**Low-profile digital steering servo for 1/10 scale cars**

**Who and why**
- Drivers of touring and drift cars want quick, strong steering under a low body shell.
- We will build it on our own lines and keep it in the range for years, so tooling can be paid back over repeat orders.

**Performance at 7.4 V**
- Stall torque 12 kg cm (1.18 N m).
- 1,000°/s without load, or 60° in 0.06 s.
- Travel at least 60° each way.
- Holds 0.25 N m without a time limit.
- Free play at the output 0.5° or less.

**Size and mass**
- Body at most 30 mm high, output shaft not counted.
- At most 55 g with its lead.

**Must fit**
- Chassis opening 41.5×20.5 mm, with a lead notch 10 mm wide and 3 mm deep at the output end.
- Four 4.4 mm mounting holes on 49×10 mm, each open to the nearer end through a 2.7 mm slot.
- Output axis on the long centreline, 11 mm from the middle of the hole pattern.
- Horns of 15 to 20 mm on a 25-tooth spline, 5.9 mm across, at least 3.5 mm of it exposed, held by an M3 screw.
- Receiver lead at least 90 mm long, with a three-way plug of 2.54 mm pitch, supply in the middle.
- Supply 6.0 to 7.4 V, with 8.4 V tolerated; command pulse centred on 1520 µs.

**Use**
- −10 to 60 °C, with track dust. No water rating is needed.
- A driver can open it with a hand screwdriver to regrease the gears.

**Volume and cost**
- 10,000 a year.
- Factory cost of €22 or less, assembled and tested.

**Design reasoning**

X runs along the case from its middle, Y across it, and Z up from the underside. All sizes are in mm.

**What a stalled steering horn does**

1. **Loads.** On the shortest horn, 1.18 N m gives 1.18/0.015 = 79 N. I take it at the spline's end, with the motor stalled. Full speed has to be 1,000°/s, or 167 rpm.

2. **Envelope.** A body of 41.0×20.0 leaves 0.25 a side in the chassis opening. Height is then the only free direction, so each layer has to earn its place.

**Folding 184:1 into a case 20 mm wide**

3. **Motor.** A coreless motor, 17×12, stands upright at X −7.4. Laid flat, it would need a bevel or face gear. The rotor's inertia reaches the horn multiplied by 184², about 34,000, so a light hollow winding is worth its price over an iron core. Without drag it runs at 35,300 rpm, and it gives 9.2 mN m at 4.6 A. A winding for 30,700 rpm would just reach full speed with nothing in hand for drag in the gears, so this one is 15% faster.

4. **Four spur meshes.** With 30,700 rpm left under drag, the ratio is 30,700/167 = 184. With a last mesh of 3:1, two more meshes would need 7.8:1 each. Even from a 9-tooth pinion, that takes a 70-tooth wheel, 21 across at module 0.3, in a case 20 wide. Four meshes fit:
   - 9:47, module 0.3, centres 8.4
   - 12:44, module 0.3, centres 8.4
   - 10:32, module 0.4, centres 8.4
   - 10:30, module 0.5, centres 10.0

5. **Two gear pins.** In one row the centres add up to 35.2. With the motor's radius and the output wheel's, that is 51.5 long. So gears 1 and 3 share a pin at X 1, and gear 2 turns on the motor's own axis.

6. **A hat over a tower.** Gear 2's pin cannot stand on the motor shaft. The deck bridges the motor pinion with a tower, open on one side for wheel 1, and wheel 2 is a hat that turns round it.

**Teeth sized for stall**

7. **Materials follow force.** The last mesh carries 1.18/0.0075 = 157 N. I estimate up to 420 MPa at the root and 1,900 MPa on the flank in the last two meshes, to be tested. The second and third pinions, the third wheel and the output gear's teeth are therefore case-hardened 16MnCr5; so is the first pinion, to slow the wear of its bore. Such flanks endure only about 1,500 MPa for good, so their life at stall must be worked out before release. At the same centres, module 0.4 in the last mesh would raise the root stress by up to a quarter. Wheels 1 and 2 see only about 7 and 23 N, so they are hard-anodised aluminium 7075, which saves mass.

8. **Two-piece gears.** Wheel 3 sits 0.3 above the last mesh, which leaves a hob no run-out beside a solid wheel. Each of the three compound gears' pinions is hobbed right through, turned down at one end and pressed into a grooved wheel.

**Holding the output in a low case**

9. **Bearings.** Two 6×10 ball bearings sit 6.95 apart between centres. The tooth load is 157/cos 20° = 167 N. Each bearing is taken at the horn angle that loads it most.
   - Upper: (79×13.45 + 167×1.8)/6.95 = 196 N.
   - Lower: (79×6.5 + 167×5.15)/6.95 = 198 N.
   - The catalogue static rating is 218 N.

   A thicker shaft is ruled out: wheel 3 passes 0.16 from its 6.4 collar. A 6×12×4 upper bearing would raise the boss and the spline by 1 mm and leave the lower one no less loaded. I keep the low one, but the thin margin stays open: a link pulling over 1.8 above the spline's end overloads the lower bearing, so the horn's joint must sit lower.

10. **Lower bearing inside the gear.** It sits on a post of the deck. A 10 mm ring down on the deck would lie in the path of wheel 1, which reaches X 8.23. The post is flattened to X 8.45 to let that wheel pass.

11. **Position sensor.** A potentiometer hangs under the deck. Its shaft passes through the post and ends in a split blade. The blade enters a slot in the output gear, 0.3 off centre, so it fits one way round only. A magnetic sensor would need a magnet and a second small board; the cost aim decides for the potentiometer.

12. **Stops.** A 1.5 pin in the output gear meets blocks in the top cover at 95° each way. Stall there gives 1.18/0.0056 = 211 N.

**Metal only where the heat is**

13. **Three-layer case.** The middle case is aluminium 6063, because the held motor gives off about 2 W. Aluminium covers would cool better, but they would need milling from several sides. The cost aim puts them, and the deck, in moulded PA6-GF30.

14. **One clamp path.** Four 2×18 screws run from below into the top cover. That cover bears on the deck and stands 0.1 off the middle case, so the deck is always clamped. Two dowels on the cover set the deck, which keeps the upper and lower ends of each gear axis in line. The deck has 0.15 a side in its pocket, room for nylon to swell.

15. **Board and wires.** The four-layer board lies inside the bottom cover's rim, notched round the motor. Its controller limits current to 4.6 A, and to 1.15 A after 1 s of stall. Two motor wires and three sensor wires lie in service loops, and none crosses a moving joint. The lead's grommet is bonded to it, and its inner flange takes a pull.

**Making**

- Top cover, bottom cover, deck: injection moulded, with draft along Z.
- Middle case: extruded, sawn, milled, anodised black.
- Gears: turned and hobbed; wheels 1 to 3 also broached.
- Output gear: turned, hobbed, spline broached, wheel hardened, bearing seats ground, nickel plated.
- Bushes: turned brass. Label: die cut. Board: etched, placed and reflowed.
- Bought: motor, potentiometer, bearings, pins, screws, grommet, lead with plug.

**Assembly**

1. Press the wheels onto their pinions, and the brass pinion onto the motor.
2. Fit the deck with its bush, tower pin and potentiometer. Slide gear 1 in sideways under the tower and drop the centre pin through it.
3. Lay the deck in the middle case, push the motor up from below and screw it to the deck.
4. Solder all wires with the board clear of the case, then fit grommet, board and bottom cover.
5. Add gear 2, the output gear with its stop pin and lower bearing, then gear 3. Grease the train.
6. Fit bushes and bearing in the top cover, lower it on, drive the four screws and add the label.

For service, the same four screws free both covers. The dowels are tight, so the output shaft is pressed down while the top cover lifts; through the lower bearing, that holds the deck in place.

**Check against the brief**

- Stall torque: to be tested. 9.2 mN m × 184 × 0.7 = 1.18 N m rests on 70% gear efficiency.
- Speed: to be tested. Without drag, 35,300/184 = 192 rpm is 15% over the target. At the 30,700 rpm that the target needs, the 1.4 Ω winding can still draw (7.4 − 6.4)/1.4 = 0.7 A, which leaves 1.4 mN m at the motor for drag; if the drag is more, the speed is missed. The 4.6 A limit is within the plug's 5 A peak, but it heats the board's bridge by a third more than 4 A would. Whether the board stands that, at stall and when holding at 1.15 A, is to be tested.
- Travel: met. The controller uses the 60° needed each way, and the stops lie at 95°.
- Holding 0.25 N m: to be tested. A quarter of stall is 0.29 N m, but I estimate the board at 110 °C in still air at 60 °C. Its parts must be rated for that, and the hotter motor winding for its own temperature, or more heat led into the middle case.
- Free play: missed, about 1°. Flank play of 0.04 at radius 7.5 gives 0.3°; running clearance and the earlier meshes add the rest. Closer fits would risk binding. Even so, the play cut into the teeth and the clearance on the pins must be reduced before release, until the total is 0.5° or less. Whether the gears still run freely from −10 to 60 °C has then to be tested, and so has the play once damp has swollen the nylon and spread their centres; the closer tolerances add cost. The model does not yet have the reduced tooth play and pin clearance.
- Height: met, 26.4 of 30. Mass: met, 48 g of 55.
- Opening, mounting holes and output position: met, with 0.25 a side, slotted 4.4 holes on 49×10 and the output at X 11. The grommet stands 0.8 proud, within the notch. The lead is drawn bending 5 out, beyond the notch's end at 3.25, and must be led closer.
- Horn: met, with 4.1 of spline exposed and M3 thread 5 deep. Bearing load at stall with a 15 mm horn is 91% of the rating, so knocks from the wheels are to be tested, and a servo saver added if they dent the races; a 10 mm horn would exceed it.
- Lead: met, 110 long with about 103 outside the case, for 90 needed. The plug has 2.54 pitch, supply in the middle.
- Supply and command: to be tested.
- Temperature and dust: to be tested. The upper bearing is sealed, but the case seams have no gasket.
- Opening for grease: met, by four cross-recessed screws.
- Cost: not costed; quotes for 10,000 a year have to show €22 or less. Moulded covers, an extruded middle, the potentiometer and standard bearings serve it.

Two weak spots remain. The stop pin bears on about 1.35×1.6 of each block, so stall presses the nylon at 211/(1.35×1.6) = 98 MPa, and a hard run into it may leave a mark; the blocks need a larger face or a metal insert. The nylon bearing post will also give slightly under load, which needs measuring, and a metal core if it upsets the last mesh.

design.py (build123d, millimetres) builds the pieces and their assembly, and ends with product, the parts list, where each made piece names the folder of its shop programs. Its other words: bodies: what moves as one, the first standing still; joins: how the copies of a body hold; joints: a tree, each at 0 in the pose drawn; stops: copies that meet at the end of a range; couples: gears, screws, belts and cables; cables: drawn only; order: each copy with the way it comes from, and how far; show: about six seconds of the product at work; part_of: the larger machine; yearly: how many are made in a year; spec: the ratings, loads, sizes and flows of such a product; drives: what moves each axis; tools: tool points with their payload. Part 1 of 2:

FILE: design.py
"""Low-profile digital servo with a coreless motor, 12 kg cm at 7.4 V.

Sizes are in the case's own frame: X along it from its middle, Y across it, Z up the
output axis from the underside."""
import math

from build123d import *


# ---- Case, outside
LENGTH, WIDTH, HEIGHT = 41.0, 20.0, 26.4
CORNER_R = 1.8
LOWER_SEAM, UPPER_SEAM = 4.3, 13.5
SEAM_BREAK = 0.15
DRAFT, PIN_DRAFT = 1.0, 0.5
EDGE_R = 0.3
BLEND_R, FOOT_BLEND_R, BOSS_RING_R = 0.4, 0.2, 0.9
STEP_DEPTH, STEP_R = 1.25, 2.1  # the stepped corners of the bottom cover
SHOULDER, LOW_SHOULDER, SHOULDER_R = 23.3, 21.3, 1.0
RAMP_FROM, RAMP_TO = 1.0, 3.4
ROOF, ROOF_WIDTH, ROOF_END, ROOF_R = 24.8, 18.2, -19.0, 1.0
PAD_TOP, PAD_X, PAD_LENGTH, PAD_WIDTH, PAD_R = 25.6, -9.1, 17.2, 15.8, 1.2
LABEL_LENGTH, LABEL_WIDTH, LABEL_R, LABEL_THICK, LABEL_SUNK, LABEL_GAP = 15.0, 14.0, 1.8, 0.2, 0.25, 0.1
BUMP_D = 4.2
BOSS_FOOT_D, BOSS_RING_D, BOSS_RING, BOSS_TOP_D = 14.6, 13.2, 26.0, 10.8
NOTCHES, NOTCH_D = 5, 2.5
EAR_SPAN, EAR_LOW, EAR_TOP, EAR_R = 54.0, 16.5, 18.8, 1.5
MOUNT_X, MOUNT_Y, MOUNT_D, MOUNT_SLOT = 49.0, 10.0, 4.4, 2.7  # standard-size servo mount, 49 x 10
RIB_WIDTH, RIB_END, RIB_ROOT_HIGH, RIB_END_HIGH = 2.0, 24.8, 1.1, 0.8

# ---- Axes
OUTPUT_X = 11.0
CENTRE_X = 1.0
MOTOR_X = -7.4

# ---- Case, inside
WALL, FLOOR, RIM = 1.0, 0.8, 0.8
SLEEVE_WALL, BAY_R, SEAT_WALL = 1.4, 0.8, 1.0
ROOM_WALL, REBATE_R = 1.3, 1.1
FIT = 0.05  # play a side at the small pilots
LEAD_IN = 0.3
SCREW_X, SCREW_Y, SCREW_BOSS_R = 18.1, 7.6, 2.0
SCREW_D, SCREW_LENGTH, SCREW_PITCH, SCREW_HEAD_D, SCREW_HEAD = 2.0, 18.0, 0.6, 3.0, 0.6
SCREW_SEAT, SCREW_CLEAR, SCREW_PILOT, SCREW_WELL_D = 1.9, 2.2, 1.75, 3.3
PEG_D, PEG_HIGH, PEG_PLAY = 1.7, 1.2, 0.15
PEG_X = LENGTH / 2 - SLEEVE_WALL - PEG_PLAY - PEG_D / 2
PEG_Y = SCREW_Y - SCREW_BOSS_R - PEG_PLAY - PEG_D / 2
DECK_LOW, DECK_TOP = 13.0, 14.2
DECK_PLAY = 0.15  # a side in both rebates: room for the nylon to swell
GATE_POCKET, GATE_POCKET_WIDTH = 0.3, 3.4  # in the deck's end, to keep its gate's scar off the rebates
GATE_X = LENGTH / 2 - RIM - DECK_PLAY - GATE_POCKET
SEAM_GAP = 0.1  # the top cover bears on the deck and stands off the middle case, so the screws always clamp the deck
DOWEL_X, DOWEL_Y, DOWEL_D, DOWEL_LENGTH, DOWEL_GRIP, PILLAR_D = 5.4, 7.5, 1.6, 1.6, 0.02, 2.2  # these locate the deck to the top cover
TOWER_D, TOWER_ROOF, TOWER_CUT, THRUST_D, THRUST_HIGH = 6.2, 15.8, 0.9, 3.2, 0.2
PLINTH_WIDTH, PLINTH_LENGTH, POST_FLAT = 7.0, 16.6, 2.55
KEEL_DEEP, KEEL_FROM, KEEL_TO, KEEL_WIDTH = 1.2, 2.6, 18.7, 10.4  # the cross under the deck that stiffens the post's foot

# ---- Gearing: module, teeth of the pinion, teeth of the wheel; 184 : 1 in all
MESH_1 = (0.3, 9, 47)
MESH_2 = (0.3, 12, 44)
MESH_3 = (0.4, 10, 32)
MESH_4 = (0.5, 10, 30)
PRESSURE_ANGLE, SHIFT, BACKLASH = 20, 0.4, 0.02
COATED_BACKLASH = 0.06  # of the aluminium wheels as hobbed; anodising fills 0.025
# Either pin's gears float 0.2 in all. Toothed faces that overlap without meshing stay 0.15 apart at the ends of that float.
END_PLAY, THRUST_GAP, OUTPUT_PLAY = 0.1, 0.05, 0.15  # under each cover bush and over the tower; under gears 1 and 3; under the output
FACE_GAP, OUTPUT_GAP = 0.4, 0.3  # over wheels 1 and 2 and the hat; over the output wheel, which cannot rise
BREAK, BEVEL = 0.1, 0.2  # edges of the small turned pieces; ends of the first pinion's teeth
MOTOR_PINION_Z, MOTOR_PINION_LENGTH, MOTOR_PINION_BORE = 14.0, 1.6, 1.45
WHEEL_1_FACE, WHEEL_2_FACE, WHEEL_3_FACE, OUTPUT_FACE = 0.8, 1.2, 1.6, 3.0
HUB_D = 3.0  # the first pinion's thrust hub, which holds gear 3 clear of wheel 2
STUB_1_D, STUB_2_D, STUB_3_D = 3.7, 4.2, 5.2  # teeth turned down to enter the wheel
STAR_1_HOLE, STAR_2_HOLE, STAR_3_HOLE = 3.2, 3.4, 4.3
STAR_GRIP = 0.03  # in the aluminium wheels, which yield to the hardened teeth
TIP_GRIP, GROOVE_WIDTH, GROOVE_R = 0.015, 0.95, 0.05  # the hardened third wheel grips its pinion's tips only, and its grooves clear the flanks
HAT_D, HAT_BORE, HAT_CROWN = 8.8, 6.8, 1.7
PIN_D, CENTRE_PIN_LENGTH, TOWER_PIN_LENGTH = 1.99, 11.8, 7.8  # DIN 5402 needle rollers of the lowest gauge
PIN_BORE, PIN_SEAT = 2.03, 2.0  # under a pressed wheel the bore closes by 0.01 at most, which leaves 0.03 to run on
DECK_BUSH_D, FLANGE_D, FLANGE_THICK = 4.0, 4.8, 0.3
COVER_BUSH_D, COVER_BUSH_LENGTH, SMALL_LEAD_IN = 3.2, 1.8, 0.2
BUSH_GRIP, COVER_GRIP, RECESS_GRIP = 0.03, 0.02, 0.01  # interference of the knurled bushes, and of the outer rings in cover and wheel
SHAFT_PLAY = 0.008  # g5: the inner rings slide on, so no bearing is pressed through its balls
GEAR_1_Z = DECK_TOP + FLANGE_THICK + THRUST_GAP
WHEEL_2_Z = GEAR_1_Z + WHEEL_1_FACE + FACE_GAP
PINION_3_Z = WHEEL_2_Z + WHEEL_2_FACE + FACE_GAP
WHEEL_3_Z = PINION_3_Z + OUTPUT_FACE + OUTPUT_GAP
GEARS_TOP = WHEEL_3_Z + WHEEL_3_FACE
PINION_2_Z = WHEEL_3_Z - FACE_GAP - HAT_CROWN
PINION_1_LENGTH, PINION_2_LENGTH, PINION_3_LENGTH = PINION_3_Z - THRUST_GAP - GEAR_1_Z, GEARS_TOP - PINION_2_Z, GEARS_TOP - PINION_3_Z
HUB_HIGH, HAT_DEPTH = FACE_GAP - THRUST_GAP, PINION_2_Z - WHEEL_2_Z
COVER_BUSH_Z = GEARS_TOP + END_PLAY
TOWER_TOP, TOWER_PIN_Z = PINION_2_Z - END_PLAY, TOWER_ROOF + 0.7

# ---- Output
OUTPUT_Z = PINION_3_Z
SPLINE_TEETH, SPLINE_D, SPLINE_TOP, SPLINE_BREAK = 25, 5.9, 30.5, 0.4  # 25T servo horn spline
SPLINE_ROOT_D, SPLINE_LAND, SPLINE_LENGTH = 5.3, 0.2, 4.3
NECK_D, NECK_WIDTH = 5.2, 0.6
HORN_THREAD, HORN_PITCH, HORN_DEPTH, HORN_DRILL, HORN_DRILL_DEPTH, HORN_MOUTH = 3.0, 0.5, 5.0, 2.5, 6.5, 3.5  # M3 horn screw
UPPER_BEARING, LOWER_BEARING = (6.0, 10.0, 3.0), (6.0, 10.0, 2.5)  # MR106, sealed above and open below; the boss takes no larger one
UPPER_BEARING_Z, LOWER_BEARING_Z = 22.5, 15.8
RING = 0.5  # a bearing ring's section
COLLAR_D, SKIRT_D, SHAFT_HOLE_D = 6.4, 12.0, 6.2
RELIEF_D, RELIEF_DEPTH = 8.6, 0.3
KEY_WIDTH, KEY_LENGTH, KEY_DEPTH, KEY_OFFSET = 1.75, 4.6, 2.6, 0.3  # off centre, so the potentiometer enters one way round only
BLADE_LENGTH = 2.3  # it ends well short of the slot's floor, so a push on the horn goes into the lower bearing
KEY_GRIP, KEY_SLIT, KEY_SLIT_DEPTH = 0.05, 0.4, 2.8  # the split blade springs in the slot with about 1 N, and slides with the end play
STOP_RADIUS, STOP_D, STOP_LENGTH, STOP_SUNK = 5.6, 1.5, 3.5, 1.7
STOP_BLOCK, STOP_GAP = 3.0, 0.2
TRAVEL = 95  # to each stop
OUTPUT_TOP = OUTPUT_Z + OUTPUT_FACE

# ---- Motor and potentiometer
MOTOR_D, MOTOR_LENGTH, MOTOR_SHAFT_D, MOTOR_NOSE_D, MOTOR_NOSE = 17.0, 12.0, 1.5, 4.0, 0.8
MOTOR_SEAT_D, MOTOR_PILOT_D = 17.1, 4.03
MOTOR_SCREW_Y, MOTOR_SCREW_CLEAR, MOTOR_WELL_D, MOTOR_WELL = 5.5, 1.8, 3.5, 0.2
MOTOR_TAG_X, MOTOR_TAG_Y, MOTOR_TAG_Z = 9.2, 1.6, 1.7
POT_SIDE, POT_HIGH, POT_SHAFT_D, POT_NOSE_D, POT_NOSE, POT_EAR = 9.6, 4.2, 3.0, 4.0, 0.5, 0.8
POT_SCREW_Y, POT_BOSS_D, POT_PILOT, POT_PILOT_DEPTH, POT_SHAFT_GAP = 6.6, 3.4, 1.4, 4.8, 0.15
POT_TAG_X, POT_TAG_PITCH, POT_TAG_Z = -5.6, 1.6, 10.8
POT_TOP = DECK_LOW - KEEL_DEEP
POT_LOW = POT_TOP - POT_HIGH

# ---- Board and lead
BOARD_THICK, BOARD_END, BOARD_GAP, BOARD_HORN = 0.8, 17.0, 0.15, -0.5
BOARD_Z = LOWER_SEAM - BOARD_THICK
BOARD_RIB_X, BOARD_STOP, BOARD_STOP_Y = 1.5, 1.0, 7.0
PIP_D, PIP_CRUSH = 0.6, 0.05  # four pips hold the board up against the middle case
LEAD_PAD_X, LEAD_PAD_PITCH = 14.4, 1.9
MOTOR_PAD_X, POT_PAD_X = 4.8, 7.6
CORE_D, CORE_PITCH, MOTOR_WIRE_D, POT_WIRE_D = 1.2, 1.25, 0.9, 0.6
SLACK_X, WIRE_BEND = 12.0, 3.2  # where the inner wires' service loops turn; their bend radius in diameters
GROMMET_WIDTH, GROMMET_HIGH, GROMMET_LIP, GROMMET_FLANGE, GROMMET_BELL = 5.6, 3.0, 0.6, 0.8, 0.6
GROMMET_SQUEEZE = 0.2  # a side, 18% of the rubber round the cores
LEAD_Z = LOWER_SEAM + GROMMET_HIGH / 2
PLUG_LENGTH, PLUG_WIDTH, PLUG_THICK, PLUG_PITCH = 14.0, 7.8, 2.6, 2.54  # JR receiver plug
PLUG_AT = (8.0, 10.4)
LOOP_X, LOOP_Y, LOOP_R = -9.5, 8.6, 5.3

ON_BASE = (Align.CENTER, Align.CENTER, Align.MIN)
HANGING = (Align.CENTER, Align.CENTER, Align.MAX)


def level(z):
    return Plane.XY.offset(z)


def face_at(builder, z):
    """The largest level face at that height."""
    return builder.faces().filter_by(Plane.XY).filter_by_position(Axis.Z, z - 0.01, z + 0.01).sort_by(SortBy.AREA)[-1]


def polar(radius, angle):
    return radius * math.cos(angle), radius * math.sin(angle)


def turned(*corners):
    """Half the section of a round piece, as (radius, z) corners."""
    with BuildSketch(Plane.XZ) as section:
        Polygon(*corners, align=None)
    return section.sketch


def mouth(d, z, way, size=LEAD_IN):
    """Section of the lead-in of a bore that opens at z and runs up (1) or down (-1)."""
    return turned((0, z), (d / 2 + size, z), (d / 2 - size, z + 2 * way * size), (0, z + 2 * way * size))


def lead_in(d, z, way, size=LEAD_IN):
    """The cone that cuts such a lead-in."""
    with BuildPart() as cone:
        revolve(mouth(d, z, way, size), Axis.Z)
    return cone.part


# ---------------------------------------------------------------- Outlines of the case

def corner_fields(radius):
    """The four corners, each rounded about its screw."""
    side = WIDTH / 2
    with BuildSketch() as fields:
        with GridLocations(2 * (SCREW_X - radius) + side, 2 * (SCREW_Y - radius) + side, 2, 2):
            RectangleRounded(side, side, radius)
    return fields.sketch


def inside(wall, boss_r, corner_r):
    """The room within a wall, between the four screw bosses."""
    with BuildSketch() as room:
        Rectangle(LENGTH - 2 * wall, WIDTH - 2 * wall)
        add(corner_fields(boss_r), mode=Mode.SUBTRACT)
        fillet([v for v in room.vertices() if abs(v.X) > LENGTH / 2 - wall - 0.01 or abs(v.Y) > WIDTH / 2 - wall - 0.01], corner_r)
    return room.sketch


def rebate_outline(inset=0.0):
    """The deck's pocket, half in the middle case and half in the top cover."""
    with BuildSketch() as outline:
        RectangleRounded(LENGTH - 2 * (RIM + inset), WIDTH - 2 * (RIM + inset), REBATE_R - inset)
    return outline.sketch


def roof_outline(inset=0.0):
    """The gear roof: square over the motor, a half circle round the output."""
    r, end = ROOF_WIDTH / 2 - inset, ROOF_END + inset
    with BuildSketch() as outline:
        with BuildLine():
            Polyline((OUTPUT_X, r), (end, r), (end, -r), (OUTPUT_X, -r))
            ThreePointArc((OUTPUT_X, -r), (OUTPUT_X + r, 0), (OUTPUT_X, r))
        make_face()
        fillet(outline.vertices().group_by(Axis.X)[0], ROOF_R)
    return outline.sketch


def sleeve_section(seat_d):
    """The middle case's profile: electronics bay, and motor seat open to the end pocket."""
    with BuildSketch() as bay:
        add(inside(SLEEVE_WALL, SCREW_BOSS_R, BAY_R))
        with Locations((MOTOR_X, 0)):
            Circle(MOTOR_SEAT_D / 2 + SEAT_WALL, mode=Mode.SUBTRACT)
            Rectangle(LENGTH, LENGTH, align=(Align.MAX, Align.CENTER), mode=Mode.SUBTRACT)
        fillet(bay.vertices().group_by(Axis.X)[0], 2 * BAY_R)
    with BuildSketch() as section:
        RectangleRounded(LENGTH, WIDTH, CORNER_R)
        add(bay.sketch, mode=Mode.SUBTRACT)
        with Locations((MOTOR_X, 0)):
            Circle(seat_d / 2, mode=Mode.SUBTRACT)
        with Locations((SLEEVE_WALL - LENGTH / 2, 0)):
            RectangleRounded(MOTOR_D / 2, 2 * (SCREW_Y - SCREW_BOSS_R), BAY_R, align=(Align.MIN, Align.CENTER), mode=Mode.SUBTRACT)
    return section.sketch


# ---------------------------------------------------------------- Case

def top_skin():
    """The top cover's outside."""
    with BuildPart() as skin:
        # Body, with the ramp down to the low shoulder
        with BuildSketch(level(EAR_LOW)):
            RectangleRounded(LENGTH, WIDTH, SHOULDER_R)
        extrude(amount=SHOULDER - EAR_LOW, taper=DRAFT)
        with BuildSketch(Plane.XZ):
            Polygon((RAMP_FROM, SHOULDER), (RAMP_TO, LOW_SHOULDER), (LENGTH, LOW_SHOULDER), (LENGTH, SHOULDER), align=None)
        extrude(amount=WIDTH, both=True, mode=Mode.SUBTRACT)
        fillet([e for e in skin.edges() if e.bounding_box().min.Z > LOW_SHOULDER - 0.01 and e.center().Y ** 2 + (e.center().X - RAMP_FROM) ** 2 > WIDTH], EDGE_R)
        # Ears: a flange that blends into the walls and into the two ribs, trimmed to the case's width
        with BuildSketch(level(EAR_LOW)):
            Rectangle(EAR_SPAN + 2 * WALL, WIDTH + 2 * WALL)
        extrude(amount=EAR_TOP - EAR_LOW)
        with BuildPart(mode=Mode.PRIVATE) as rib:
            with BuildSketch(Plane.XZ):
                root = LENGTH / 2 - WALL / 2
                Polygon((root, EAR_TOP), (RIB_END, EAR_TOP), (RIB_END - EDGE_R, EAR_TOP + RIB_END_HIGH), (root, EAR_TOP + RIB_ROOT_HIGH), align=None)
            extrude(amount=RIB_WIDTH / 2, both=True)
            fillet([e for e in rib.edges() if e.center().Z > EAR_TOP + 0.01 and e.center().X > root + 0.01], FOOT_BLEND_R)
            mirror(about=Plane.YZ)
        add(rib.part)
        fillet(face_at(skin, EAR_TOP).inner_wires()[0].edges(), BLEND_R)
        with BuildSketch(level(EAR_LOW)):
            RectangleRounded(EAR_SPAN, WIDTH, EAR_R)
        extrude(amount=HEIGHT - EAR_LOW, taper=DRAFT, mode=Mode.INTERSECT)
        with BuildSketch(level(EAR_LOW)):
            with GridLocations(MOUNT_X, MOUNT_Y, 2, 2):
                Circle(MOUNT_D / 2)
            with GridLocations(EAR_SPAN, MOUNT_Y, 2, 2):
                Rectangle(MOUNT_D, MOUNT_SLOT)
        extrude(amount=HEIGHT - EAR_LOW, mode=Mode.SUBTRACT)
        # Skirt under the ears
        with BuildSketch(level(EAR_LOW)):
            RectangleRounded(LENGTH, WIDTH, CORNER_R)
        extrude(amount=UPPER_SEAM + SEAM_GAP - EAR_LOW)
        chamfer(skin.edges().group_by(Axis.Z)[0], SEAM_BREAK)
        # Gear roof
        extrude(level(LOW_SHOULDER) * roof_outline(), ROOF - LOW_SHOULDER, dir=(0, 0, 1), taper=DRAFT)
        fillet(skin.edges().group_by(Axis.Z)[-1], EDGE_R)
        # Label pad
        with BuildSketch(level(ROOF)):
            with Locations((PAD_X, 0)):
                RectangleRounded(PAD_LENGTH, PAD_WIDTH, PAD_R)
        extrude(amount=PAD_TOP - ROOF, taper=DRAFT)
        fillet(skin.edges().group_by(Axis.Z)[-1], EDGE_R)
        fillet(face_at(skin, ROOF).inner_wires()[0].edges(), FOOT_BLEND_R)
        with BuildSketch(level(PAD_TOP)):
            with Locations((PAD_X, 0)):
                RectangleRounded(LABEL_LENGTH + 2 * LABEL_GAP, LABEL_WIDTH + 2 * LABEL_GAP, LABEL_R + LABEL_GAP)
        extrude(amount=-LABEL_SUNK, mode=Mode.SUBTRACT)
        # Output boss with its five notches, and the bump over the centre pin
        with BuildPart(mode=Mode.PRIVATE) as boss:
            revolve(turned((0, ROOF), (BOSS_FOOT_D / 2, ROOF), (BOSS_RING_D / 2, BOSS_RING), (BOSS_TOP_D / 2, BOSS_RING), (BOSS_TOP_D / 2, HEIGHT), (0, HEIGHT)), Axis.Z)
            fillet(face_at(boss, HEIGHT).edges(), SEAM_BREAK)
            fillet(face_at(boss, BOSS_RING).outer_wire().edges(), BOSS_RING_R)
            with BuildSketch(level(ROOF)):
                with PolarLocations(BOSS_FOOT_D / 2, NOTCHES):
                    Circle(NOTCH_D / 2)
            extrude(amount=HEIGHT - ROOF, mode=Mode.SUBTRACT)
        with Locations((OUTPUT_X, 0)):
            add(boss.part)
        with BuildPart(mode=Mode.PRIVATE) as bump:
            Cylinder(BUMP_D, WALL, align=HANGING)  # the patch of roof that it blends into
            with BuildSketch():
                Circle(BUMP_D / 2)
            extrude(amount=HEIGHT - ROOF, taper=DRAFT)
            fillet(bump.edges().group_by(Axis.Z)[-1], SEAM_BREAK)
            fillet(face_at(bump, 0).inner_wires()[0].edges(), BLEND_R)
        with Locations((CENTRE_X, 0, ROOF)):
            add(bump.part)
    return skin.part


def top_room():
    """All that is hollow under the top cover's skin."""
    bearing_top = UPPER_BEARING_Z + UPPER_BEARING[2]
    cradle_x, cradle_y = polar(STOP_RADIUS, math.radians(TRAVEL) - FIT / STOP_RADIUS)
    with BuildPart() as room:
        # Gear room, following the shoulders, the roof and the pad
        extrude(level(UPPER_SEAM) * inside(ROOM_WALL, SCREW_BOSS_R + FIT, BAY_R), SHOULDER - WALL - UPPER_SEAM)
        draft(room.faces() - room.faces().filter_by(Plane.XY), level(UPPER_SEAM), DRAFT)
        with BuildSketch(Plane.XZ):
            Polygon((RAMP_FROM - WALL / 2, SHOULDER - WALL), (RAMP_TO - WALL / 2, LOW_SHOULDER - WALL), (LENGTH, LOW_SHOULDER - WALL), (LENGTH, SHOULDER - WALL), align=None)
        extrude(amount=WIDTH, both=True, mode=Mode.SUBTRACT)
        with BuildSketch(level(LOW_SHOULDER - WALL)):
            add(roof_outline(WALL))
            with Locations((-SCREW_X + SCREW_BOSS_R + WALL / 5, 0)):
                Rectangle(LENGTH, WIDTH, align=(Align.MAX, Align.CENTER), mode=Mode.SUBTRACT)
        extrude(amount=ROOF - LOW_SHOULDER, taper=DRAFT)
        with BuildSketch(level(SHOULDER - WALL)):
            with Locations((ROOF_END + WALL, 0)):
                RectangleRounded(2 * SCREW_BOSS_R, 2 * (SCREW_Y - SCREW_BOSS_R - WALL / 5), BAY_R, align=(Align.MIN, Align.CENTER))
        extrude(amount=ROOF - SHOULDER)
        fillet(room.edges().group_by(Axis.Z)[-1], EDGE_R)
        with BuildSketch(level(ROOF - WALL)):
            with Locations((PAD_X + WALL / 2, 0)):
                RectangleRounded(PAD_LENGTH - 3.6 * WALL, PAD_WIDTH - 2 * WALL, PAD_R)
        extrude(amount=PAD_TOP - LABEL_SUNK - FLOOR - ROOF + WALL)
        fillet(room.edges().group_by(Axis.Z)[-1], EDGE_R)
        # Pillars that hold the deck down beside the last mesh
        with BuildSketch(level(DECK_TOP)):
            with GridLocations(0, 2 * DOWEL_Y + PILLAR_D, 1, 2):
                with Locations((DOWEL_X, 0)):
                    SlotCenterToCenter(PILLAR_D, PILLAR_D, rotation=90)
        extrude(amount=ROOF - DECK_TOP, taper=-PIN_DRAFT, mode=Mode.SUBTRACT)
        # Rebate for the deck, and pilots for the case screws
        extrude(level(UPPER_SEAM) * rebate_outline(), DECK_TOP - UPPER_SEAM)
        for x, shoulder in ((SCREW_X, LOW_SHOULDER), (-SCREW_X, SHOULDER)):
            with BuildSketch(level(DECK_TOP)):
                with Locations((x, SCREW_Y), (x, -SCREW_Y)):
                    Circle(SCREW_PILOT / 2)
            extrude(amount=shoulder - FLOOR - DECK_TOP, taper=PIN_DRAFT)
        with GridLocations(2 * SCREW_X, 2 * SCREW_Y, 2, 2):
            add(lead_in(SCREW_PILOT, DECK_TOP, 1))
        # Bosses for the bearing and the bushes
        with BuildSketch(level(UPPER_BEARING_Z)):
            with Locations((OUTPUT_X, 0)):
                Circle(UPPER_BEARING[1] / 2 + ROOM_WALL)
            with Locations((CENTRE_X, 0), (MOTOR_X, 0)):
                Circle(COVER_BUSH_D / 2 + ROOM_WALL)
            with Locations(((MOTOR_X + OUTPUT_X) / 2, 0)):
                Rectangle(OUTPUT_X - MOTOR_X, ROOM_WALL)
        extrude(amount=HEIGHT - UPPER_BEARING_Z, mode=Mode.SUBTRACT)
        # Bearing seat, relieved over the inner ring
        with Locations((OUTPUT_X, 0, UPPER_BEARING_Z)):
            Cylinder((UPPER_BEARING[1] - COVER_GRIP) / 2, UPPER_BEARING[2], align=ON_BASE)
            add(lead_in(UPPER_BEARING[1], 0, 1))
        with Locations((OUTPUT_X, 0, bearing_top)):
            Cylinder(UPPER_BEARING[1] / 2 - RING, BREAK, align=ON_BASE)
            Cylinder(SHAFT_HOLE_D / 2, HEIGHT - bearing_top, align=ON_BASE)
        # Two stop blocks, joined to wall, roof and boss, each with a cradle for the pin
        with BuildSketch(level(OUTPUT_TOP + STOP_GAP)):
            with Locations((OUTPUT_X + cradle_x, 0)):
                Rectangle(STOP_BLOCK, WIDTH, align=(Align.MAX, Align.CENTER))
            with Locations((OUTPUT_X, 0)):
                Circle(UPPER_BEARING[1] / 2 + FIT, mode=Mode.SUBTRACT)
        extrude(amount=HEIGHT - OUTPUT_TOP, mode=Mode.SUBTRACT)
        with Locations((OUTPUT_X + cradle_x, cradle_y, OUTPUT_TOP), (OUTPUT_X + cradle_x, -cradle_y, OUTPUT_TOP)):
            Cylinder(STOP_D / 2 + FIT, UPPER_BEARING_Z - OUTPUT_TOP, align=ON_BASE)
        with Locations((OUTPUT_X, 0)):
            add(lead_in(UPPER_BEARING[1] + 2 * FIT, OUTPUT_TOP + STOP_GAP, 1, SEAM_BREAK))
        # Bush seats, and room for the ends of the pins
        with Locations((CENTRE_X, 0, UPPER_BEARING_Z), (MOTOR_X, 0, UPPER_BEARING_Z)):
            Cylinder(COVER_BUSH_D / 2, COVER_BUSH_Z + COVER_BUSH_LENGTH - UPPER_BEARING_Z, align=ON_BASE)
            add(lead_in(COVER_BUSH_D, 0, 1, SMALL_LEAD_IN))
        for x, top in ((CENTRE_X, DECK_LOW + CENTRE_PIN_LENGTH), (MOTOR_X, TOWER_PIN_Z + TOWER_PIN_LENGTH)):
            with Locations((x, 0, top + 2 * END_PLAY)):
                Cylinder(PIN_SEAT / 2 + FIT, WALL, align=HANGING)
    return room.part


def top_dowels():
    with BuildPart() as dowels:
        with Locations((DOWEL_X, DOWEL_Y, DECK_TOP), (DOWEL_X, -DOWEL_Y, DECK_TOP)):
            Cylinder((DOWEL_D + DOWEL_GRIP) / 2, DOWEL_LENGTH, align=HANGING)
        chamfer(dowels.edges().group_by(Axis.Z)[0], LEAD_IN)
    return dowels.part


def make_top_cover():
    with BuildPart() as cover:
        add(top_skin())
        add(top_room(), mode=Mode.SUBTRACT)
        add(top_dowels())
    return cover.part


def make_label():
    with BuildPart() as label:
        with BuildSketch():
            RectangleRounded(LABEL_LENGTH, LABEL_WIDTH, LABEL_R)
        extrude(amount=LABEL_THICK)
    return label.part


def make_middle_case():
    with BuildPart() as case:
        extrude(level(LOWER_SEAM) * sleeve_section(MOTOR_SEAT_D), UPPER_SEAM - LOWER_SEAM)
        ends = case.faces().filter_by(Axis.Z)
        chamfer([e for f in ends for e in f.outer_wire().edges()], SEAM_BREAK)
        # Rebate for the deck, screw passages, and the grommet's notch
        extrude(level(DECK_LOW) * rebate_outline(), UPPER_SEAM - DECK_LOW, mode=Mode.SUBTRACT)
        chamfer(face_at(case, UPPER_SEAM).inner_wires()[0].edges(), SMALL_LEAD_IN)
        with GridLocations(2 * SCREW_X, 2 * SCREW_Y, 2, 2):
            Cylinder(SCREW_CLEAR / 2, HEIGHT, align=ON_BASE, mode=Mode.SUBTRACT)
        with Locations((LENGTH / 2, 0, LOWER_SEAM)):
            Box(4 * SLEEVE_WALL, GROMMET_WIDTH, GROMMET_HIGH, align=ON_BASE, mode=Mode.SUBTRACT)
    return case.part


def make_bottom_cover():
    with BuildPart() as cover:
        with BuildSketch(level(LOWER_SEAM)):
            RectangleRounded(LENGTH, WIDTH, CORNER_R)
        extrude(amount=-LOWER_SEAM, taper=DRAFT)
        chamfer(cover.edges().group_by(Axis.Z)[-1], SEAM_BREAK)
        extrude(corner_fields(STEP_R), STEP_DEPTH, mode=Mode.SUBTRACT)
        # Tray, with ledges under the board's corners
        with BuildPart(mode=Mode.PRIVATE) as tray:
            extrude(level(LOWER_SEAM) * inside(WALL, SCREW_BOSS_R, BAY_R), FLOOR - LOWER_SEAM, taper=DRAFT)
            extrude(corner_fields(STEP_R + FLOOR), BOARD_Z - BOARD_GAP, mode=Mode.SUBTRACT)
            with BuildSketch():
                with Locations((BOARD_RIB_X, WIDTH / 2), (BOARD_RIB_X, -WIDTH / 2)):
                    Rectangle(FLOOR, 4 * WALL)
            extrude(amount=BOARD_Z - BOARD_GAP, mode=Mode.SUBTRACT)
            with BuildSketch():
                with GridLocations(2 * (PEG_X + WALL), 2 * (PEG_Y + WALL), 2, 2):
                    RectangleRounded(4 * WALL, 4 * WALL, BAY_R)
            extrude(amount=LOWER_SEAM, mode=Mode.SUBTRACT)
            fillet(tray.edges().group_by(Axis.Z)[0], EDGE_R)
        add(tray.part, mode=Mode.SUBTRACT)
        # Pegs that find the corners of the middle case
        with BuildSketch(level(LOWER_SEAM)):
            with GridLocations(2 * PEG_X, 2 * PEG_Y, 2, 2):
                Circle(PEG_D / 2)
        extrude(amount=PEG_HIGH)
        chamfer(cover.edges().group_by(Axis.Z)[-1], LEAD_IN)
        # Stops for the board's horns, which also keep the cover from seating wrong way round
        with BuildPart(mode=Mode.PRIVATE) as stop:
            Box(BOARD_STOP, WIDTH / 2 - WALL / 2 - BOARD_STOP_Y, LOWER_SEAM - FLOOR, align=(Align.MAX, Align.CENTER, Align.MIN))
            chamfer(stop.edges().group_by(Axis.Z)[-1].sort_by(Axis.X)[-1], LEAD_IN)
        with Locations((BOARD_HORN - FIT, 0, FLOOR)):
            with GridLocations(0, WIDTH / 2 - WALL / 2 + BOARD_STOP_Y, 1, 2):
                add(stop.part)
        # Crush pips on the four ledges
        with BuildSketch(level(BOARD_Z - BOARD_GAP)):
            with Locations((BOARD_RIB_X, WIDTH / 2 - 1.6 * WALL), (SCREW_X - STEP_R - FLOOR / 2, SCREW_Y)):
                Circle(PIP_D / 2)
            mirror(about=Plane.XZ)
        extrude(amount=BOARD_GAP + PIP_CRUSH)
        # Wells for the screw heads
        with GridLocations(2 * SCREW_X, 2 * SCREW_Y, 2, 2):
            Cylinder(SCREW_WELL_D / 2, SCREW_SEAT, align=ON_BASE, mode=Mode.SUBTRACT)
            Cylinder(SCREW_CLEAR / 2, LOWER_SEAM, align=ON_BASE, mode=Mode.SUBTRACT)
    return cover.part


def make_gear_deck():
    bore, _, width = LOWER_BEARING
    hole_r = MOTOR_PILOT_D / 2
    shoulder_r, shoulder, post_top = bore / 2 + RING - BREAK, LOWER_BEARING_Z - OUTPUT_PLAY, LOWER_BEARING_Z + width
    with BuildPart() as deck:
        # Plate; its corners reach in between the screw bosses of cover and middle case
        extrude(level(DECK_LOW) * inside(RIM + DECK_PLAY, SCREW_CLEAR / 2, BLEND_R), DECK_TOP - DECK_LOW)
        # Pocket for the gate's scar
        with BuildSketch(level(DECK_LOW)):
            with Locations((GATE_X, 0)):
                RectangleRounded(WALL, GATE_POCKET_WIDTH, EDGE_R, align=(Align.MIN, Align.CENTER))
        extrude(amount=DECK_TOP - DECK_LOW, mode=Mode.SUBTRACT)
        # Tower over the motor pinion, open toward gear 1, with the seat of gear 2's pin
        with BuildPart(mode=Mode.PRIVATE) as tower:
            Cylinder(TOWER_D / 2, TOWER_TOP - THRUST_HIGH - DECK_TOP, align=ON_BASE)
            split(bisect_by=Plane.YZ.offset(TOWER_CUT), keep=Keep.BOTTOM)
            draft(tower.faces() - tower.faces().filter_by(Plane.XY), Plane.XY, DRAFT)
        with Locations((MOTOR_X, 0, DECK_TOP)):
            add(tower.part)
        fillet(face_at(deck, DECK_TOP).inner_wires()[0].edges(), EDGE_R)
        with Locations((MOTOR_X, 0, TOWER_ROOF)):
            Cylinder(hole_r, TOWER_ROOF - DECK_LOW, align=HANGING, mode=Mode.SUBTRACT)
            Cylinder(hole_r - FIT, TOWER_TOP - THRUST_HIGH - TOWER_ROOF, align=ON_BASE)
            Cylinder(THRUST_D / 2, TOWER_TOP - TOWER_ROOF, align=ON_BASE)
        with Locations((MOTOR_X, 0)):
            add(lead_in(2 * hole_r, DECK_LOW, 1), mode=Mode.SUBTRACT)
            add(lead_in(PIN_SEAT, TOWER_TOP, -1, SMALL_LEAD_IN), mode=Mode.SUBTRACT)
        with Locations((MOTOR_X, 0, TOWER_PIN_Z)):
            Cylinder(PIN_SEAT / 2, TOWER_PIN_LENGTH, align=ON_BASE, mode=Mode.SUBTRACT)
        # Post for the lower bearing, on a plinth across the deck; flattened where gear 1 passes
        with BuildPart(mode=Mode.PRIVATE) as post:
            revolve(turned((0, DECK_TOP), (shoulder_r, DECK_TOP), (shoulder_r, shoulder), (bore / 2, shoulder), (bore / 2, post_top - LEAD_IN),
                           (bore / 2 - LEAD_IN / 2, post_top), (0, post_top)), Axis.Z)
            split(bisect_by=Plane.YZ.offset(-POST_FLAT))
            with BuildSketch(level(DECK_TOP)):
                with Locations((-POST_FLAT, 0)):
                    RectangleRounded(PLINTH_WIDTH, PLINTH_LENGTH, WALL, align=(Align.MIN, Align.CENTER))
            extrude(amount=shoulder - THRUST_HIGH - DECK_TOP)
        with Locations((OUTPUT_X, 0)):
            add(post.part)
        # Keel under the post, reaching toward all four walls of the bay
        with BuildSketch(level(DECK_LOW)):
            with Locations(((KEEL_FROM + KEEL_TO) / 2, 0)):
                RectangleRounded(KEEL_TO - KEEL_FROM, KEEL_WIDTH, WALL)
            with Locations((OUTPUT_X, 0)):
                RectangleRounded(PLINTH_WIDTH, PLINTH_LENGTH + 2 * BREAK, WALL)
        extrude(amount=-KEEL_DEEP, taper=DRAFT)
        # Potentiometer: two screw bosses, a pilot and the shaft's passage
        with BuildSketch(level(POT_TOP)):
            with Locations((OUTPUT_X, POT_SCREW_Y), (OUTPUT_X, -POT_SCREW_Y)):
                Circle(POT_BOSS_D / 2)
        extrude(amount=POT_EAR - POT_HIGH, taper=DRAFT)
        with Locations((OUTPUT_X, POT_SCREW_Y, POT_LOW + POT_EAR), (OUTPUT_X, -POT_SCREW_Y, POT_LOW + POT_EAR)):
            Cylinder(POT_PILOT / 2, POT_PILOT_DEPTH, align=ON_BASE, mode=Mode.SUBTRACT)
            add(lead_in(POT_PILOT, 0, 1, SMALL_LEAD_IN), mode=Mode.SUBTRACT)
        with Locations((OUTPUT_X, 0, POT_TOP)):
            Cylinder(POT_NOSE_D / 2 + FIT, POT_NOSE + BREAK, align=ON_BASE, mode=Mode.SUBTRACT)
            Cone(POT_SHAFT_D / 2 + POT_SHAFT_GAP + 2 * FIT, POT_SHAFT_D / 2 + POT_SHAFT_GAP, post_top - POT_TOP, align=ON_BASE, mode=Mode.SUBTRACT)
        # Bush seat, dowel holes and motor screws
        with Locations((CENTRE_X, 0, DECK_TOP)):
            Cylinder(DECK_BUSH_D / 2, DECK_TOP - DECK_LOW, align=HANGING, mode=Mode.SUBTRACT)
            add(lead_in(DECK_BUSH_D, 0, -1, SEAM_BREAK), mode=Mode.SUBTRACT)
        with Locations((DOWEL_X, DOWEL_Y, DECK_TOP), (DOWEL_X, -DOWEL_Y, DECK_TOP)):
            Cylinder(DOWEL_D / 2, DECK_TOP - DECK_LOW, align=HANGING, mode=Mode.SUBTRACT)
            add(lead_in(DOWEL_D, 0, -1, BREAK), mode=Mode.SUBTRACT)
        with Locations((MOTOR_X, MOTOR_SCREW_Y, DECK_TOP), (MOTOR_X, -MOTOR_SCREW_Y, DECK_TOP)):
            Cylinder(MOTOR_SCREW_CLEAR / 2, DECK_TOP - DECK_LOW, align=HANGING, mode=Mode.SUBTRACT)
            Cylinder(MOTOR_WELL_D / 2, MOTOR_WELL, align=HANGING, mode=Mode.SUBTRACT)
    return deck.part


# ---------------------------------------------------------------- Gears

def pinion_of(mesh):
    """Module, teeth and profile shift."""
    return mesh[0], mesh[1], SHIFT


def wheel_of(mesh):
    return mesh[0], mesh[2], -SHIFT


def tip_d(module, teeth, shift):
    return module * (teeth + 2 + 2 * shift)


def root_d(module, teeth, shift):
    return module * (teeth - 2.5 + 2 * shift)


def half_tooth(r, module, teeth, shift, thinning=BACKLASH):
    """Half the angle that an involute tooth fills at radius r."""
    alpha = math.radians(PRESSURE_ANGLE)
    here = math.acos(min(1, module * teeth / 2 * math.cos(alpha) / r))
    thick = module * (math.pi / 2 + 2 * shift * math.tan(alpha)) - thinning
    return thick / (module * teeth) + math.tan(alpha) - alpha - math.tan(here) + here


def toothed(module, teeth, shift, thinning=BACKLASH):
    """Outline of a spur gear with round roots and a tooth on +X."""
    tip, root = tip_d(module, teeth, shift) / 2, root_d(module, teeth, shift) / 2
    radii = [tip - module * k / 2 for k in (4, 3, 2, 1, 0)]
    halves = [half_tooth(r, module, teeth, shift, thinning) for r in radii]
    pitch = 2 * math.pi / teeth
    with BuildSketch() as gear:
        with BuildLine():
            for k in range(teeth):
                rising = [polar(r, k * pitch - h) for r, h in zip(radii, halves)]
                falling = [polar(r, k * pitch + h) for r, h in zip(radii, halves)]
                Spline(*rising)
                ThreePointArc(rising[-1], polar(tip, k * pitch), falling[-1])
                Spline(*falling[::-1])
                ThreePointArc(falling[0], polar(root, (k + 0.5) * pitch), polar(radii[0], (k + 1) * pitch - halves[0]))
        make_face()
    return gear.sketch


def star(pinion, stub_d):
    """Each tooth of the hole that grips a pinion's turned-down teeth, as seven points."""
    root, tip = root_d(*pinion) / 2, (stub_d - STAR_GRIP) / 2
    flank = [(r, half_tooth(r, *pinion, thinning=BACKLASH + STAR_GRIP / 2)) for r in (root, (root + tip) / 2, tip)]
    tooth = [(r, -h) for r, h in flank] + [(tip, 0)] + flank[::-1]
    return [[polar(r, 2 * math.pi * k / pinion[1] + h) for r, h in tooth] for k in range(pinion[1])]


def star_hole(pinion, stub_d, hole_d):
    teeth = star(pinion, stub_d)
    with BuildSketch() as hole:
        with BuildLine():
            for tooth, following in zip(teeth, teeth[1:] + teeth[:1]):
                ThreePointArc(*tooth[2:5])
                Polyline(*tooth[4:], *following[:3])
        make_face()
        Circle(hole_d / 2)
    return hole.sketch


def tip_grooves():
    """The third wheel's straight-sided grooves, with round corners."""
    r = (STUB_3_D - TIP_GRIP) / 2
    with BuildSketch() as grooves:
        with PolarLocations(0, MESH_4[1]):
            Rectangle(STUB_3_D, GROOVE_WIDTH, align=(Align.MIN, Align.CENTER))
        Circle(r, mode=Mode.INTERSECT)
        fillet([v for v in grooves.vertices() if math.hypot(v.X, v.Y) > STAR_3_HOLE / 2], GROOVE_R)
    return grooves.sketch


def stub_relief(stub_d, z_end, z_shoulder):
    """Section of what is turned off a pinion's end."""
    lead = math.copysign(BREAK, z_shoulder - z_end)
    return turned((stub_d / 2 - BREAK, z_end), (stub_d, z_end), (stub_d, z_shoulder), (stub_d / 2, z_shoulder), (stub_d / 2, z_end + lead))


def stubbed_pinion(pinion, length, stub_d, z_end, z_shoulder):
    with BuildPart() as part:
        extrude(toothed(*pinion), length, dir=(0, 0, 1))
        revolve(stub_relief(stub_d, z_end, z_shoulder), Axis.Z, mode=Mode.SUBTRACT)
        Cylinder(PIN_BORE / 2, length, align=ON_BASE, mode=Mode.SUBTRACT)
        revolve(mouth(PIN_BORE, 0, 1, BREAK), Axis.Z, mode=Mode.SUBTRACT)
        revolve(mouth(PIN_BORE, length, -1, BREAK), Axis.Z, mode=Mode.SUBTRACT)
    return part.part


def flat_wheel(wheel, thinning, face, pinion, stub_d, hole_d):
    with BuildPart() as part:
        extrude(toothed(*wheel, thinning), face, dir=(0, 0, 1))
        extrude(star_hole(pinion, stub_d, hole_d), face, dir=(0, 0, 1), mode=Mode.SUBTRACT)
    return part.part


def make_motor_pinion():
    with BuildPart() as pinion:
        extrude(toothed(*pinion_of(MESH_1)), MOTOR_PINION_LENGTH, dir=(0, 0, 1))
        Cylinder(MOTOR_PINION_BORE / 2, MOTOR_PINION_LENGTH, align=ON_BASE, mode=Mode.SUBTRACT)
        revolve(mouth(MOTOR_PINION_BORE, 0, 1, BREAK), Axis.Z, mode=Mode.SUBTRACT)
    return pinion.part


def make_first_wheel():
    return flat_wheel(wheel_of(MESH_1), COATED_BACKLASH, WHEEL_1_FACE, pinion_of(MESH_2), STUB_1_D, STAR_1_HOLE)


def make_first_pinion():
    tip, top, shoulder = tip_d(*pinion_of(MESH_2)) / 2, PINION_1_LENGTH, PINION_1_LENGTH - HUB_HIGH
    with BuildPart() as pinion:
        add(stubbed_pinion(pinion_of(MESH_2), top, STUB_1_D, 0, WHEEL_1_FACE))
        # Thrust hub; the teeth end below it, bevelled, well under the output wheel
        revolve(turned((HUB_D / 2, top), (HUB_D / 2, shoulder), (tip - BEVEL, shoulder), (tip + BEVEL, shoulder - 2 * BEVEL), (tip + BEVEL, top)), Axis.Z, mode=Mode.SUBTRACT)
    return pinion.part


def make_second_wheel():  # a hat over the deck's tower
    with BuildPart() as wheel:
        Cylinder(HAT_D / 2, HAT_DEPTH + HAT_CROWN, align=ON_BASE)
        chamfer(wheel.edges().group_by(Axis.Z)[-1], LEAD_IN)
        extrude(toothed(*wheel_of(MESH_2), COATED_BACKLASH), WHEEL_2_FACE, dir=(0, 0, 1))
        Cylinder(HAT_BORE / 2, HAT_DEPTH, align=ON_BASE, mode=Mode.SUBTRACT)
        revolve(mouth(HAT_BORE, 0, 1), Axis.Z, mode=Mode.SUBTRACT)
        extrude(level(HAT_DEPTH) * star_hole(pinion_of(MESH_3), STUB_2_D, STAR_2_HOLE), HAT_CROWN, dir=(0, 0, 1), mode=Mode.SUBTRACT)
    return wheel.part


def make_second_pinion():
    return stubbed_pinion(pinion_of(MESH_3), PINION_2_LENGTH, STUB_2_D, 0, HAT_CROWN)


def make_third_wheel():
    with BuildPart() as wheel:
        extrude(toothed(*wheel_of(MESH_3)), WHEEL_3_FACE, dir=(0, 0, 1))
        Cylinder(STAR_3_HOLE / 2, WHEEL_3_FACE, align=ON_BASE, mode=Mode.SUBTRACT)
        extrude(tip_grooves(), WHEEL_3_FACE, dir=(0, 0, 1), mode=Mode.SUBTRACT)
    return wheel.part


def make_third_pinion():
    return stubbed_pinion(pinion_of(MESH_4), PINION_3_LENGTH, STUB_3_D, PINION_3_LENGTH, WHEEL_3_Z - PINION_3_Z)


def spline_groove(k):
    """The groove after tooth k, as four corners: from the land, over its root, to the next land."""
    pitch, land, root = 2 * math.pi / SPLINE_TEETH, SPLINE_LAND / SPLINE_D, SPLINE_LAND / 2 / SPLINE_ROOT_D
    return [polar(SPLINE_D / 2, k * pitch + land), polar(SPLINE_ROOT_D / 2, (k + 0.5) * pitch - root),
            polar(SPLINE_ROOT_D / 2, (k + 0.5) * pitch + root), polar(SPLINE_D / 2, (k + 1) * pitch - land)]


def spline_outline():
    with BuildSketch() as spline:
        Polygon(*[corner for k in range(SPLINE_TEETH) for corner in spline_groove(k)], align=None)
    return spline.sketch


def make_output_gear():
    seat_r, (_, recess_d, recess) = (UPPER_BEARING[0] - SHAFT_PLAY) / 2, LOWER_BEARING
    skirt, face, collar, top = (z - LOWER_BEARING_Z for z in (OUTPUT_Z, OUTPUT_TOP, UPPER_BEARING_Z, SPLINE_TOP))
    seat_end, spline_from = collar + UPPER_BEARING[2], top - SPLINE_LENGTH
    neck = spline_from - NECK_WIDTH
    with BuildPart() as gear:
        # Skirt, wheel, collar and upper bearing seat
        Cylinder(SKIRT_D / 2, skirt, align=ON_BASE)
        extrude(level(skirt) * toothed(*wheel_of(MESH_4)), OUTPUT_FACE, dir=(0, 0, 1))
        revolve(turned((0, face), (COLLAR_D / 2, face), (COLLAR_D / 2, collar), (seat_r, collar), (seat_r, seat_end), (SPLINE_D / 2, seat_end + BREAK), (SPLINE_D / 2, neck),
                       (NECK_D / 2, neck), (NECK_D / 2, spline_from), (0, spline_from)), Axis.Z)
        # Spline; the neck under it gives the broach its chip room
        extrude(level(spline_from) * spline_outline(), top - spline_from, dir=(0, 0, 1))
        revolve(turned((SPLINE_D / 2 - SPLINE_BREAK, top), (SPLINE_D, top), (SPLINE_D, top - SPLINE_D / 2 - SPLINE_BREAK)), Axis.Z, mode=Mode.SUBTRACT)
        # Horn screw
        point = HORN_DRILL / 2 / math.tan(math.radians(70))
        revolve(turned((0, top), (HORN_MOUTH / 2, top), (HORN_THREAD / 2, top - (HORN_MOUTH - HORN_THREAD) / 2), (HORN_THREAD / 2, top - HORN_DEPTH), (HORN_DRILL / 2, top - HORN_DEPTH),
                       (HORN_DRILL / 2, top - HORN_DRILL_DEPTH), (0, top - HORN_DRILL_DEPTH - point)), Axis.Z, mode=Mode.SUBTRACT)
        # Lower bearing seat, and the slot for the potentiometer's shaft
        Cylinder((recess_d - RECESS_GRIP) / 2, recess, align=ON_BASE, mode=Mode.SUBTRACT)
        revolve(mouth(recess_d, 0, 1, SMALL_LEAD_IN), Axis.Z, mode=Mode.SUBTRACT)
        Cylinder(RELIEF_D / 2, recess + RELIEF_DEPTH, align=ON_BASE, mode=Mode.SUBTRACT)
        with BuildSketch(level(recess + RELIEF_DEPTH)):
            with Locations((0, KEY_OFFSET)):
                SlotOverall(KEY_LENGTH, KEY_WIDTH)
        extrude(amount=KEY_DEPTH, mode=Mode.SUBTRACT)
        chamfer(face_at(gear, recess + RELIEF_DEPTH).inner_wires()[0].edges(), LEAD_IN)
        # Stop pin
        with Locations((STOP_RADIUS, 0, face)):
            Cylinder(STOP_D / 2, STOP_SUNK, align=HANGING, mode=Mode.SUBTRACT)
    return gear.part


def make_deck_bush():  # knurled outside
    r, bore, length = (DECK_BUSH_D + BUSH_GRIP) / 2, PIN_SEAT / 2, DECK_TOP - DECK_LOW
    top = length + FLANGE_THICK
    with BuildPart() as bush:
        revolve(turned((bore, 0), (r - SEAM_BREAK, 0), (r, SEAM_BREAK), (r, length), (FLANGE_D / 2, length), (FLANGE_D / 2, top), (bore + BREAK, top), (bore, top - BREAK)), Axis.Z)
    return bush.part


def make_cover_bush():  # knurled outside
    r, bore = (COVER_BUSH_D + BUSH_GRIP) / 2, PIN_SEAT / 2
    with BuildPart() as bush:
        revolve(turned((bore + SMALL_LEAD_IN, 0), (r, 0), (r, COVER_BUSH_LENGTH - SEAM_BREAK), (r - SEAM_BREAK, COVER_BUSH_LENGTH), (bore, COVER_BUSH_LENGTH), (bore, SMALL_LEAD_IN)), Axis.Z)
    return bush.part


# ---------------------------------------------------------------- Board

def board_outline():
    """Notched round the motor and the two screw bosses."""
    with BuildSketch() as outline:
        with Locations((BOARD_HORN, 0)):
            Rectangle(BOARD_END - BOARD_HORN, WIDTH - 2 * (WALL + BOARD_GAP), align=(Align.MIN, Align.CENTER))
        add(corner_fields(SCREW_BOSS_R + BOARD_GAP), mode=Mode.SUBTRACT)
        with Locations((MOTOR_X, 0)):
            Circle(MOTOR_TAG_X + 2 * BOARD_GAP, mode=Mode.SUBTRACT)
        fillet([v for v in outline.vertices() if abs(v.Y) > WIDTH / 2 - WALL - 2 * BOARD_GAP], BAY_R)
    return outline.sketch


def make_board():
    with BuildPart() as board:
        extrude(board_outline(), BOARD_THICK)
    return board.part


# ---------------------------------------------------------------- Bought parts

def pin(d, length):
    with BuildPart() as part:
        Cylinder(d / 2, length, align=ON_BASE)
        chamfer(part.edges().filter_by(GeomType.CIRCLE), SEAM_BREAK)
    return part.part


def make_centre_pin():
    return pin(PIN_D, CENTRE_PIN_LENGTH)


def make_tower_pin():
    return pin(PIN_D, TOWER_PIN_LENGTH)


def make_stop_pin():
    return pin(STOP_D, STOP_LENGTH)


def ring(bore, outside, width):
    with BuildPart() as part:
        Cylinder(outside / 2, width, align=ON_BASE)
        Cylinder(bore / 2, width, align=ON_BASE, mode=Mode.SUBTRACT)
        chamfer(part.edges().filter_by(GeomType.CIRCLE), BREAK)
    return part.part


def inner_ring(bore, outside, width):
    return ring(bore, bore + 2 * RING, width)


def outer_ring(bore, outside, width):
    """With the balls and their cage."""
    return ring(bore + 2 * RING + BREAK, outside, width)


def make_upper_inner_ring():
    return inner_ring(*UPPER_BEARING)


def make_upper_outer_ring():
    return outer_ring(*UPPER_BEARING)

def make_lower_inner_ring():
    return inner_ring(*LOWER_BEARING)


def make_lower_outer_ring():
    return outer_ring(*LOWER_BEARING)


def make_motor():  # its face is z = 0
    with BuildPart() as can:
        Cylinder(MOTOR_D / 2, MOTOR_LENGTH, align=HANGING)
        fillet(can.edges().filter_by(GeomType.CIRCLE), EDGE_R)
        Cylinder(MOTOR_NOSE_D / 2, MOTOR_NOSE, align=ON_BASE)
        chamfer(can.edges().group_by(Axis.Z)[-1], SEAM_BREAK)
        with Locations((0, 0, MOTOR_NOSE)):
            Cylinder(MOTOR_SHAFT_D / 2 + 0.02, MOTOR_LENGTH - WALL / 2, align=HANGING, mode=Mode.SUBTRACT)
        with GridLocations(0, 2 * MOTOR_SCREW_Y, 1, 2):
            Cylinder(1.6 / 2, 2.6, align=HANGING, mode=Mode.SUBTRACT)
        # Solder tags of the two brushes
        with Locations((MOTOR_TAG_X, MOTOR_TAG_Y, MOTOR_TAG_Z - DECK_LOW), (MOTOR_TAG_X, -MOTOR_TAG_Y, MOTOR_TAG_Z - DECK_LOW)):
            Box(1.5, 1.0, 0.3, align=(Align.MAX, Align.CENTER, Align.CENTER))
    return can.part


def make_motor_rotor():
    with BuildPart() as shaft:
        with Locations((0, 0, MOTOR_PINION_Z + MOTOR_PINION_LENGTH - DECK_LOW)):
            Cylinder(MOTOR_SHAFT_D / 2, MOTOR_LENGTH + WALL, align=HANGING)
        chamfer(shaft.edges().group_by(Axis.Z)[-1], BREAK)
    return shaft.part


def make_potentiometer():  # its face is z = 0
    with BuildPart() as body:
        with BuildSketch():
            RectangleRounded(POT_SIDE, POT_SIDE, BAY_R)
        extrude(amount=-POT_HIGH)
        with BuildSketch(level(-POT_HIGH)):
            SlotCenterToCenter(2 * POT_SCREW_Y, POT_BOSS_D, rotation=90)
            with GridLocations(0, 2 * POT_SCREW_Y, 1, 2):
                Circle(MOTOR_SCREW_CLEAR / 2, mode=Mode.SUBTRACT)
        extrude(amount=POT_EAR)
        Cylinder(POT_NOSE_D / 2, POT_NOSE, align=ON_BASE)
        chamfer(body.edges().group_by(Axis.Z)[-1], SEAM_BREAK)
        with Locations((0, 0, POT_NOSE)):
            Cylinder(POT_SHAFT_D / 2 + 0.02, POT_HIGH - POT_NOSE, align=HANGING, mode=Mode.SUBTRACT)
        # Solder tags: track, wiper, track
        with Locations((POT_TAG_X, 0, POT_TAG_Z - POT_TOP)):
            with GridLocations(0, POT_TAG_PITCH, 1, 3):
                Box(1.0, 0.8, 0.3, align=(Align.MIN, Align.CENTER, Align.CENTER))
    return body.part


def make_potentiometer_shaft():  # at mid-track
    flats = LOWER_BEARING_Z + LOWER_BEARING[2] - POT_TOP
    top, half = flats + BLADE_LENGTH, (KEY_WIDTH + KEY_GRIP) / 2
    with BuildPart() as shaft:
        with Locations((0, 0, top)):
            Cylinder(POT_SHAFT_D / 2, top + POT_HIGH - 2 * POT_NOSE - END_PLAY, align=HANGING)
        chamfer(shaft.edges().group_by(Axis.Z)[-1], SMALL_LEAD_IN)
        # Blade: two flats, each with its lead-in, and the slit
        with BuildSketch(Plane.YZ.shift_origin((0, KEY_OFFSET, 0))):
            Polygon((half, flats), (POT_SHAFT_D, flats), (POT_SHAFT_D, top), (half - LEAD_IN, top), (half, top - LEAD_IN), align=None)
            mirror(about=Plane.YZ)
            with Locations((0, top)):
                Rectangle(KEY_SLIT, KEY_SLIT_DEPTH, align=(Align.CENTER, Align.MAX))
        extrude(amount=POT_SHAFT_D, both=True, mode=Mode.SUBTRACT)
    return shaft.part


def pan_screw(d, length, head_d, head_high, point):
    """Cross-recessed; the head bears on z = 0 and the shank points down."""
    with BuildPart() as screw:
        Cylinder(head_d / 2, head_high, align=ON_BASE)
        fillet(screw.edges().group_by(Axis.Z)[-1], head_high / 2)
        Cylinder(d / 2, length, align=HANGING)
        chamfer(screw.edges().group_by(Axis.Z)[0], point)
        with BuildSketch(level(head_high)):
            Rectangle(head_d * 0.55, head_d * 0.14)
            Rectangle(head_d * 0.14, head_d * 0.55)
        extrude(amount=-d / 2, mode=Mode.SUBTRACT)
    return screw.part


def make_case_screw():
    return pan_screw(SCREW_D, SCREW_LENGTH, SCREW_HEAD_D, SCREW_HEAD, 0.4)


def make_motor_screw():
    return pan_screw(1.6, 3, 3.2, 1.3, 0.2)


def make_potentiometer_screw():
    return pan_screw(1.7, 5, 3.2, 1.4, 0.5)


def make_grommet():  # at its free size; the case's outer face is x = 0
    with BuildPart() as grommet:
        with BuildSketch(Plane.YZ):
            Rectangle(GROMMET_WIDTH + 2 * GROMMET_SQUEEZE, GROMMET_HIGH + 2 * GROMMET_SQUEEZE)
        extrude(amount=-SLEEVE_WALL)
        with BuildSketch(Plane.YZ, Plane.YZ.offset(-SLEEVE_WALL - GROMMET_FLANGE)):
            RectangleRounded(GROMMET_WIDTH + 2 * GROMMET_LIP, GROMMET_HIGH + 2 * GROMMET_LIP, GROMMET_LIP)
        extrude(amount=GROMMET_FLANGE)
        with BuildSketch(Plane.YZ):
            SlotCenterToCenter(2 * CORE_PITCH, CORE_D)
        extrude(amount=2 * GROMMET_WIDTH, both=True, mode=Mode.SUBTRACT)
        # Bell mouth, in which the lead bends
        for x, across in ((-GROMMET_BELL, CORE_D), (GROMMET_FLANGE, CORE_D + GROMMET_FLANGE)):
            with BuildSketch(Plane.YZ.offset(x)):
                SlotCenterToCenter(2 * CORE_PITCH, across)
        loft(mode=Mode.SUBTRACT)
    return grommet.part


def make_plug():  # the cores enter at x = 0
    with BuildPart() as plug:
        Box(PLUG_LENGTH, PLUG_WIDTH, PLUG_THICK, align=(Align.MIN, Align.CENTER, Align.MIN))
        chamfer(plug.edges().filter_by(Axis.X).group_by(Axis.Z)[-1], 0.6)  # the key
        with Locations((PLUG_LENGTH, 0, PLUG_THICK / 2)):
            with GridLocations(0, PLUG_PITCH, 1, 3):
                Box(PLUG_LENGTH, 0.9, 0.9, mode=Mode.SUBTRACT)
        with Locations((PLUG_LENGTH * 0.6, 0, PLUG_THICK)):
            with GridLocations(0, PLUG_PITCH - 0.3, 1, 3):
                Box(2.0, 1.4, 0.8, mode=Mode.SUBTRACT)  # windows of the contacts' latches
    return plug.part


# ---------------------------------------------------------------- Assembly

LYING = Location((0, 0, WIDTH / 2), (90, 0, 0))


def place(x=0, y=0, z=0, turn=0, flip=0):
    return LYING * Location((x, y, z), (flip, 0, turn))


def point(x, y, z):
    """A point of the case's frame, in the product's."""
    return [x, -z, y + WIDTH / 2]


def way(x, y, z):
    return [x, -z, y]


def meshing(wheel_angle, mesh, toward):
    """The angle of a pinion that lies in that direction from its wheel."""
    _, pinion, wheel = mesh
    return (toward + 180 + 180 / pinion - (wheel_angle - toward) * wheel / pinion) % (360 / pinion)


GEAR_3_TURN = meshing(0, MESH_4, 180)
GEAR_2_TURN = meshing(GEAR_3_TURN, MESH_3, 180)
GEAR_1_TURN = meshing(GEAR_2_TURN, MESH_2, 0)
MOTOR_TURN = meshing(GEAR_1_TURN, MESH_1, 180)
SIDES = (1, -1)
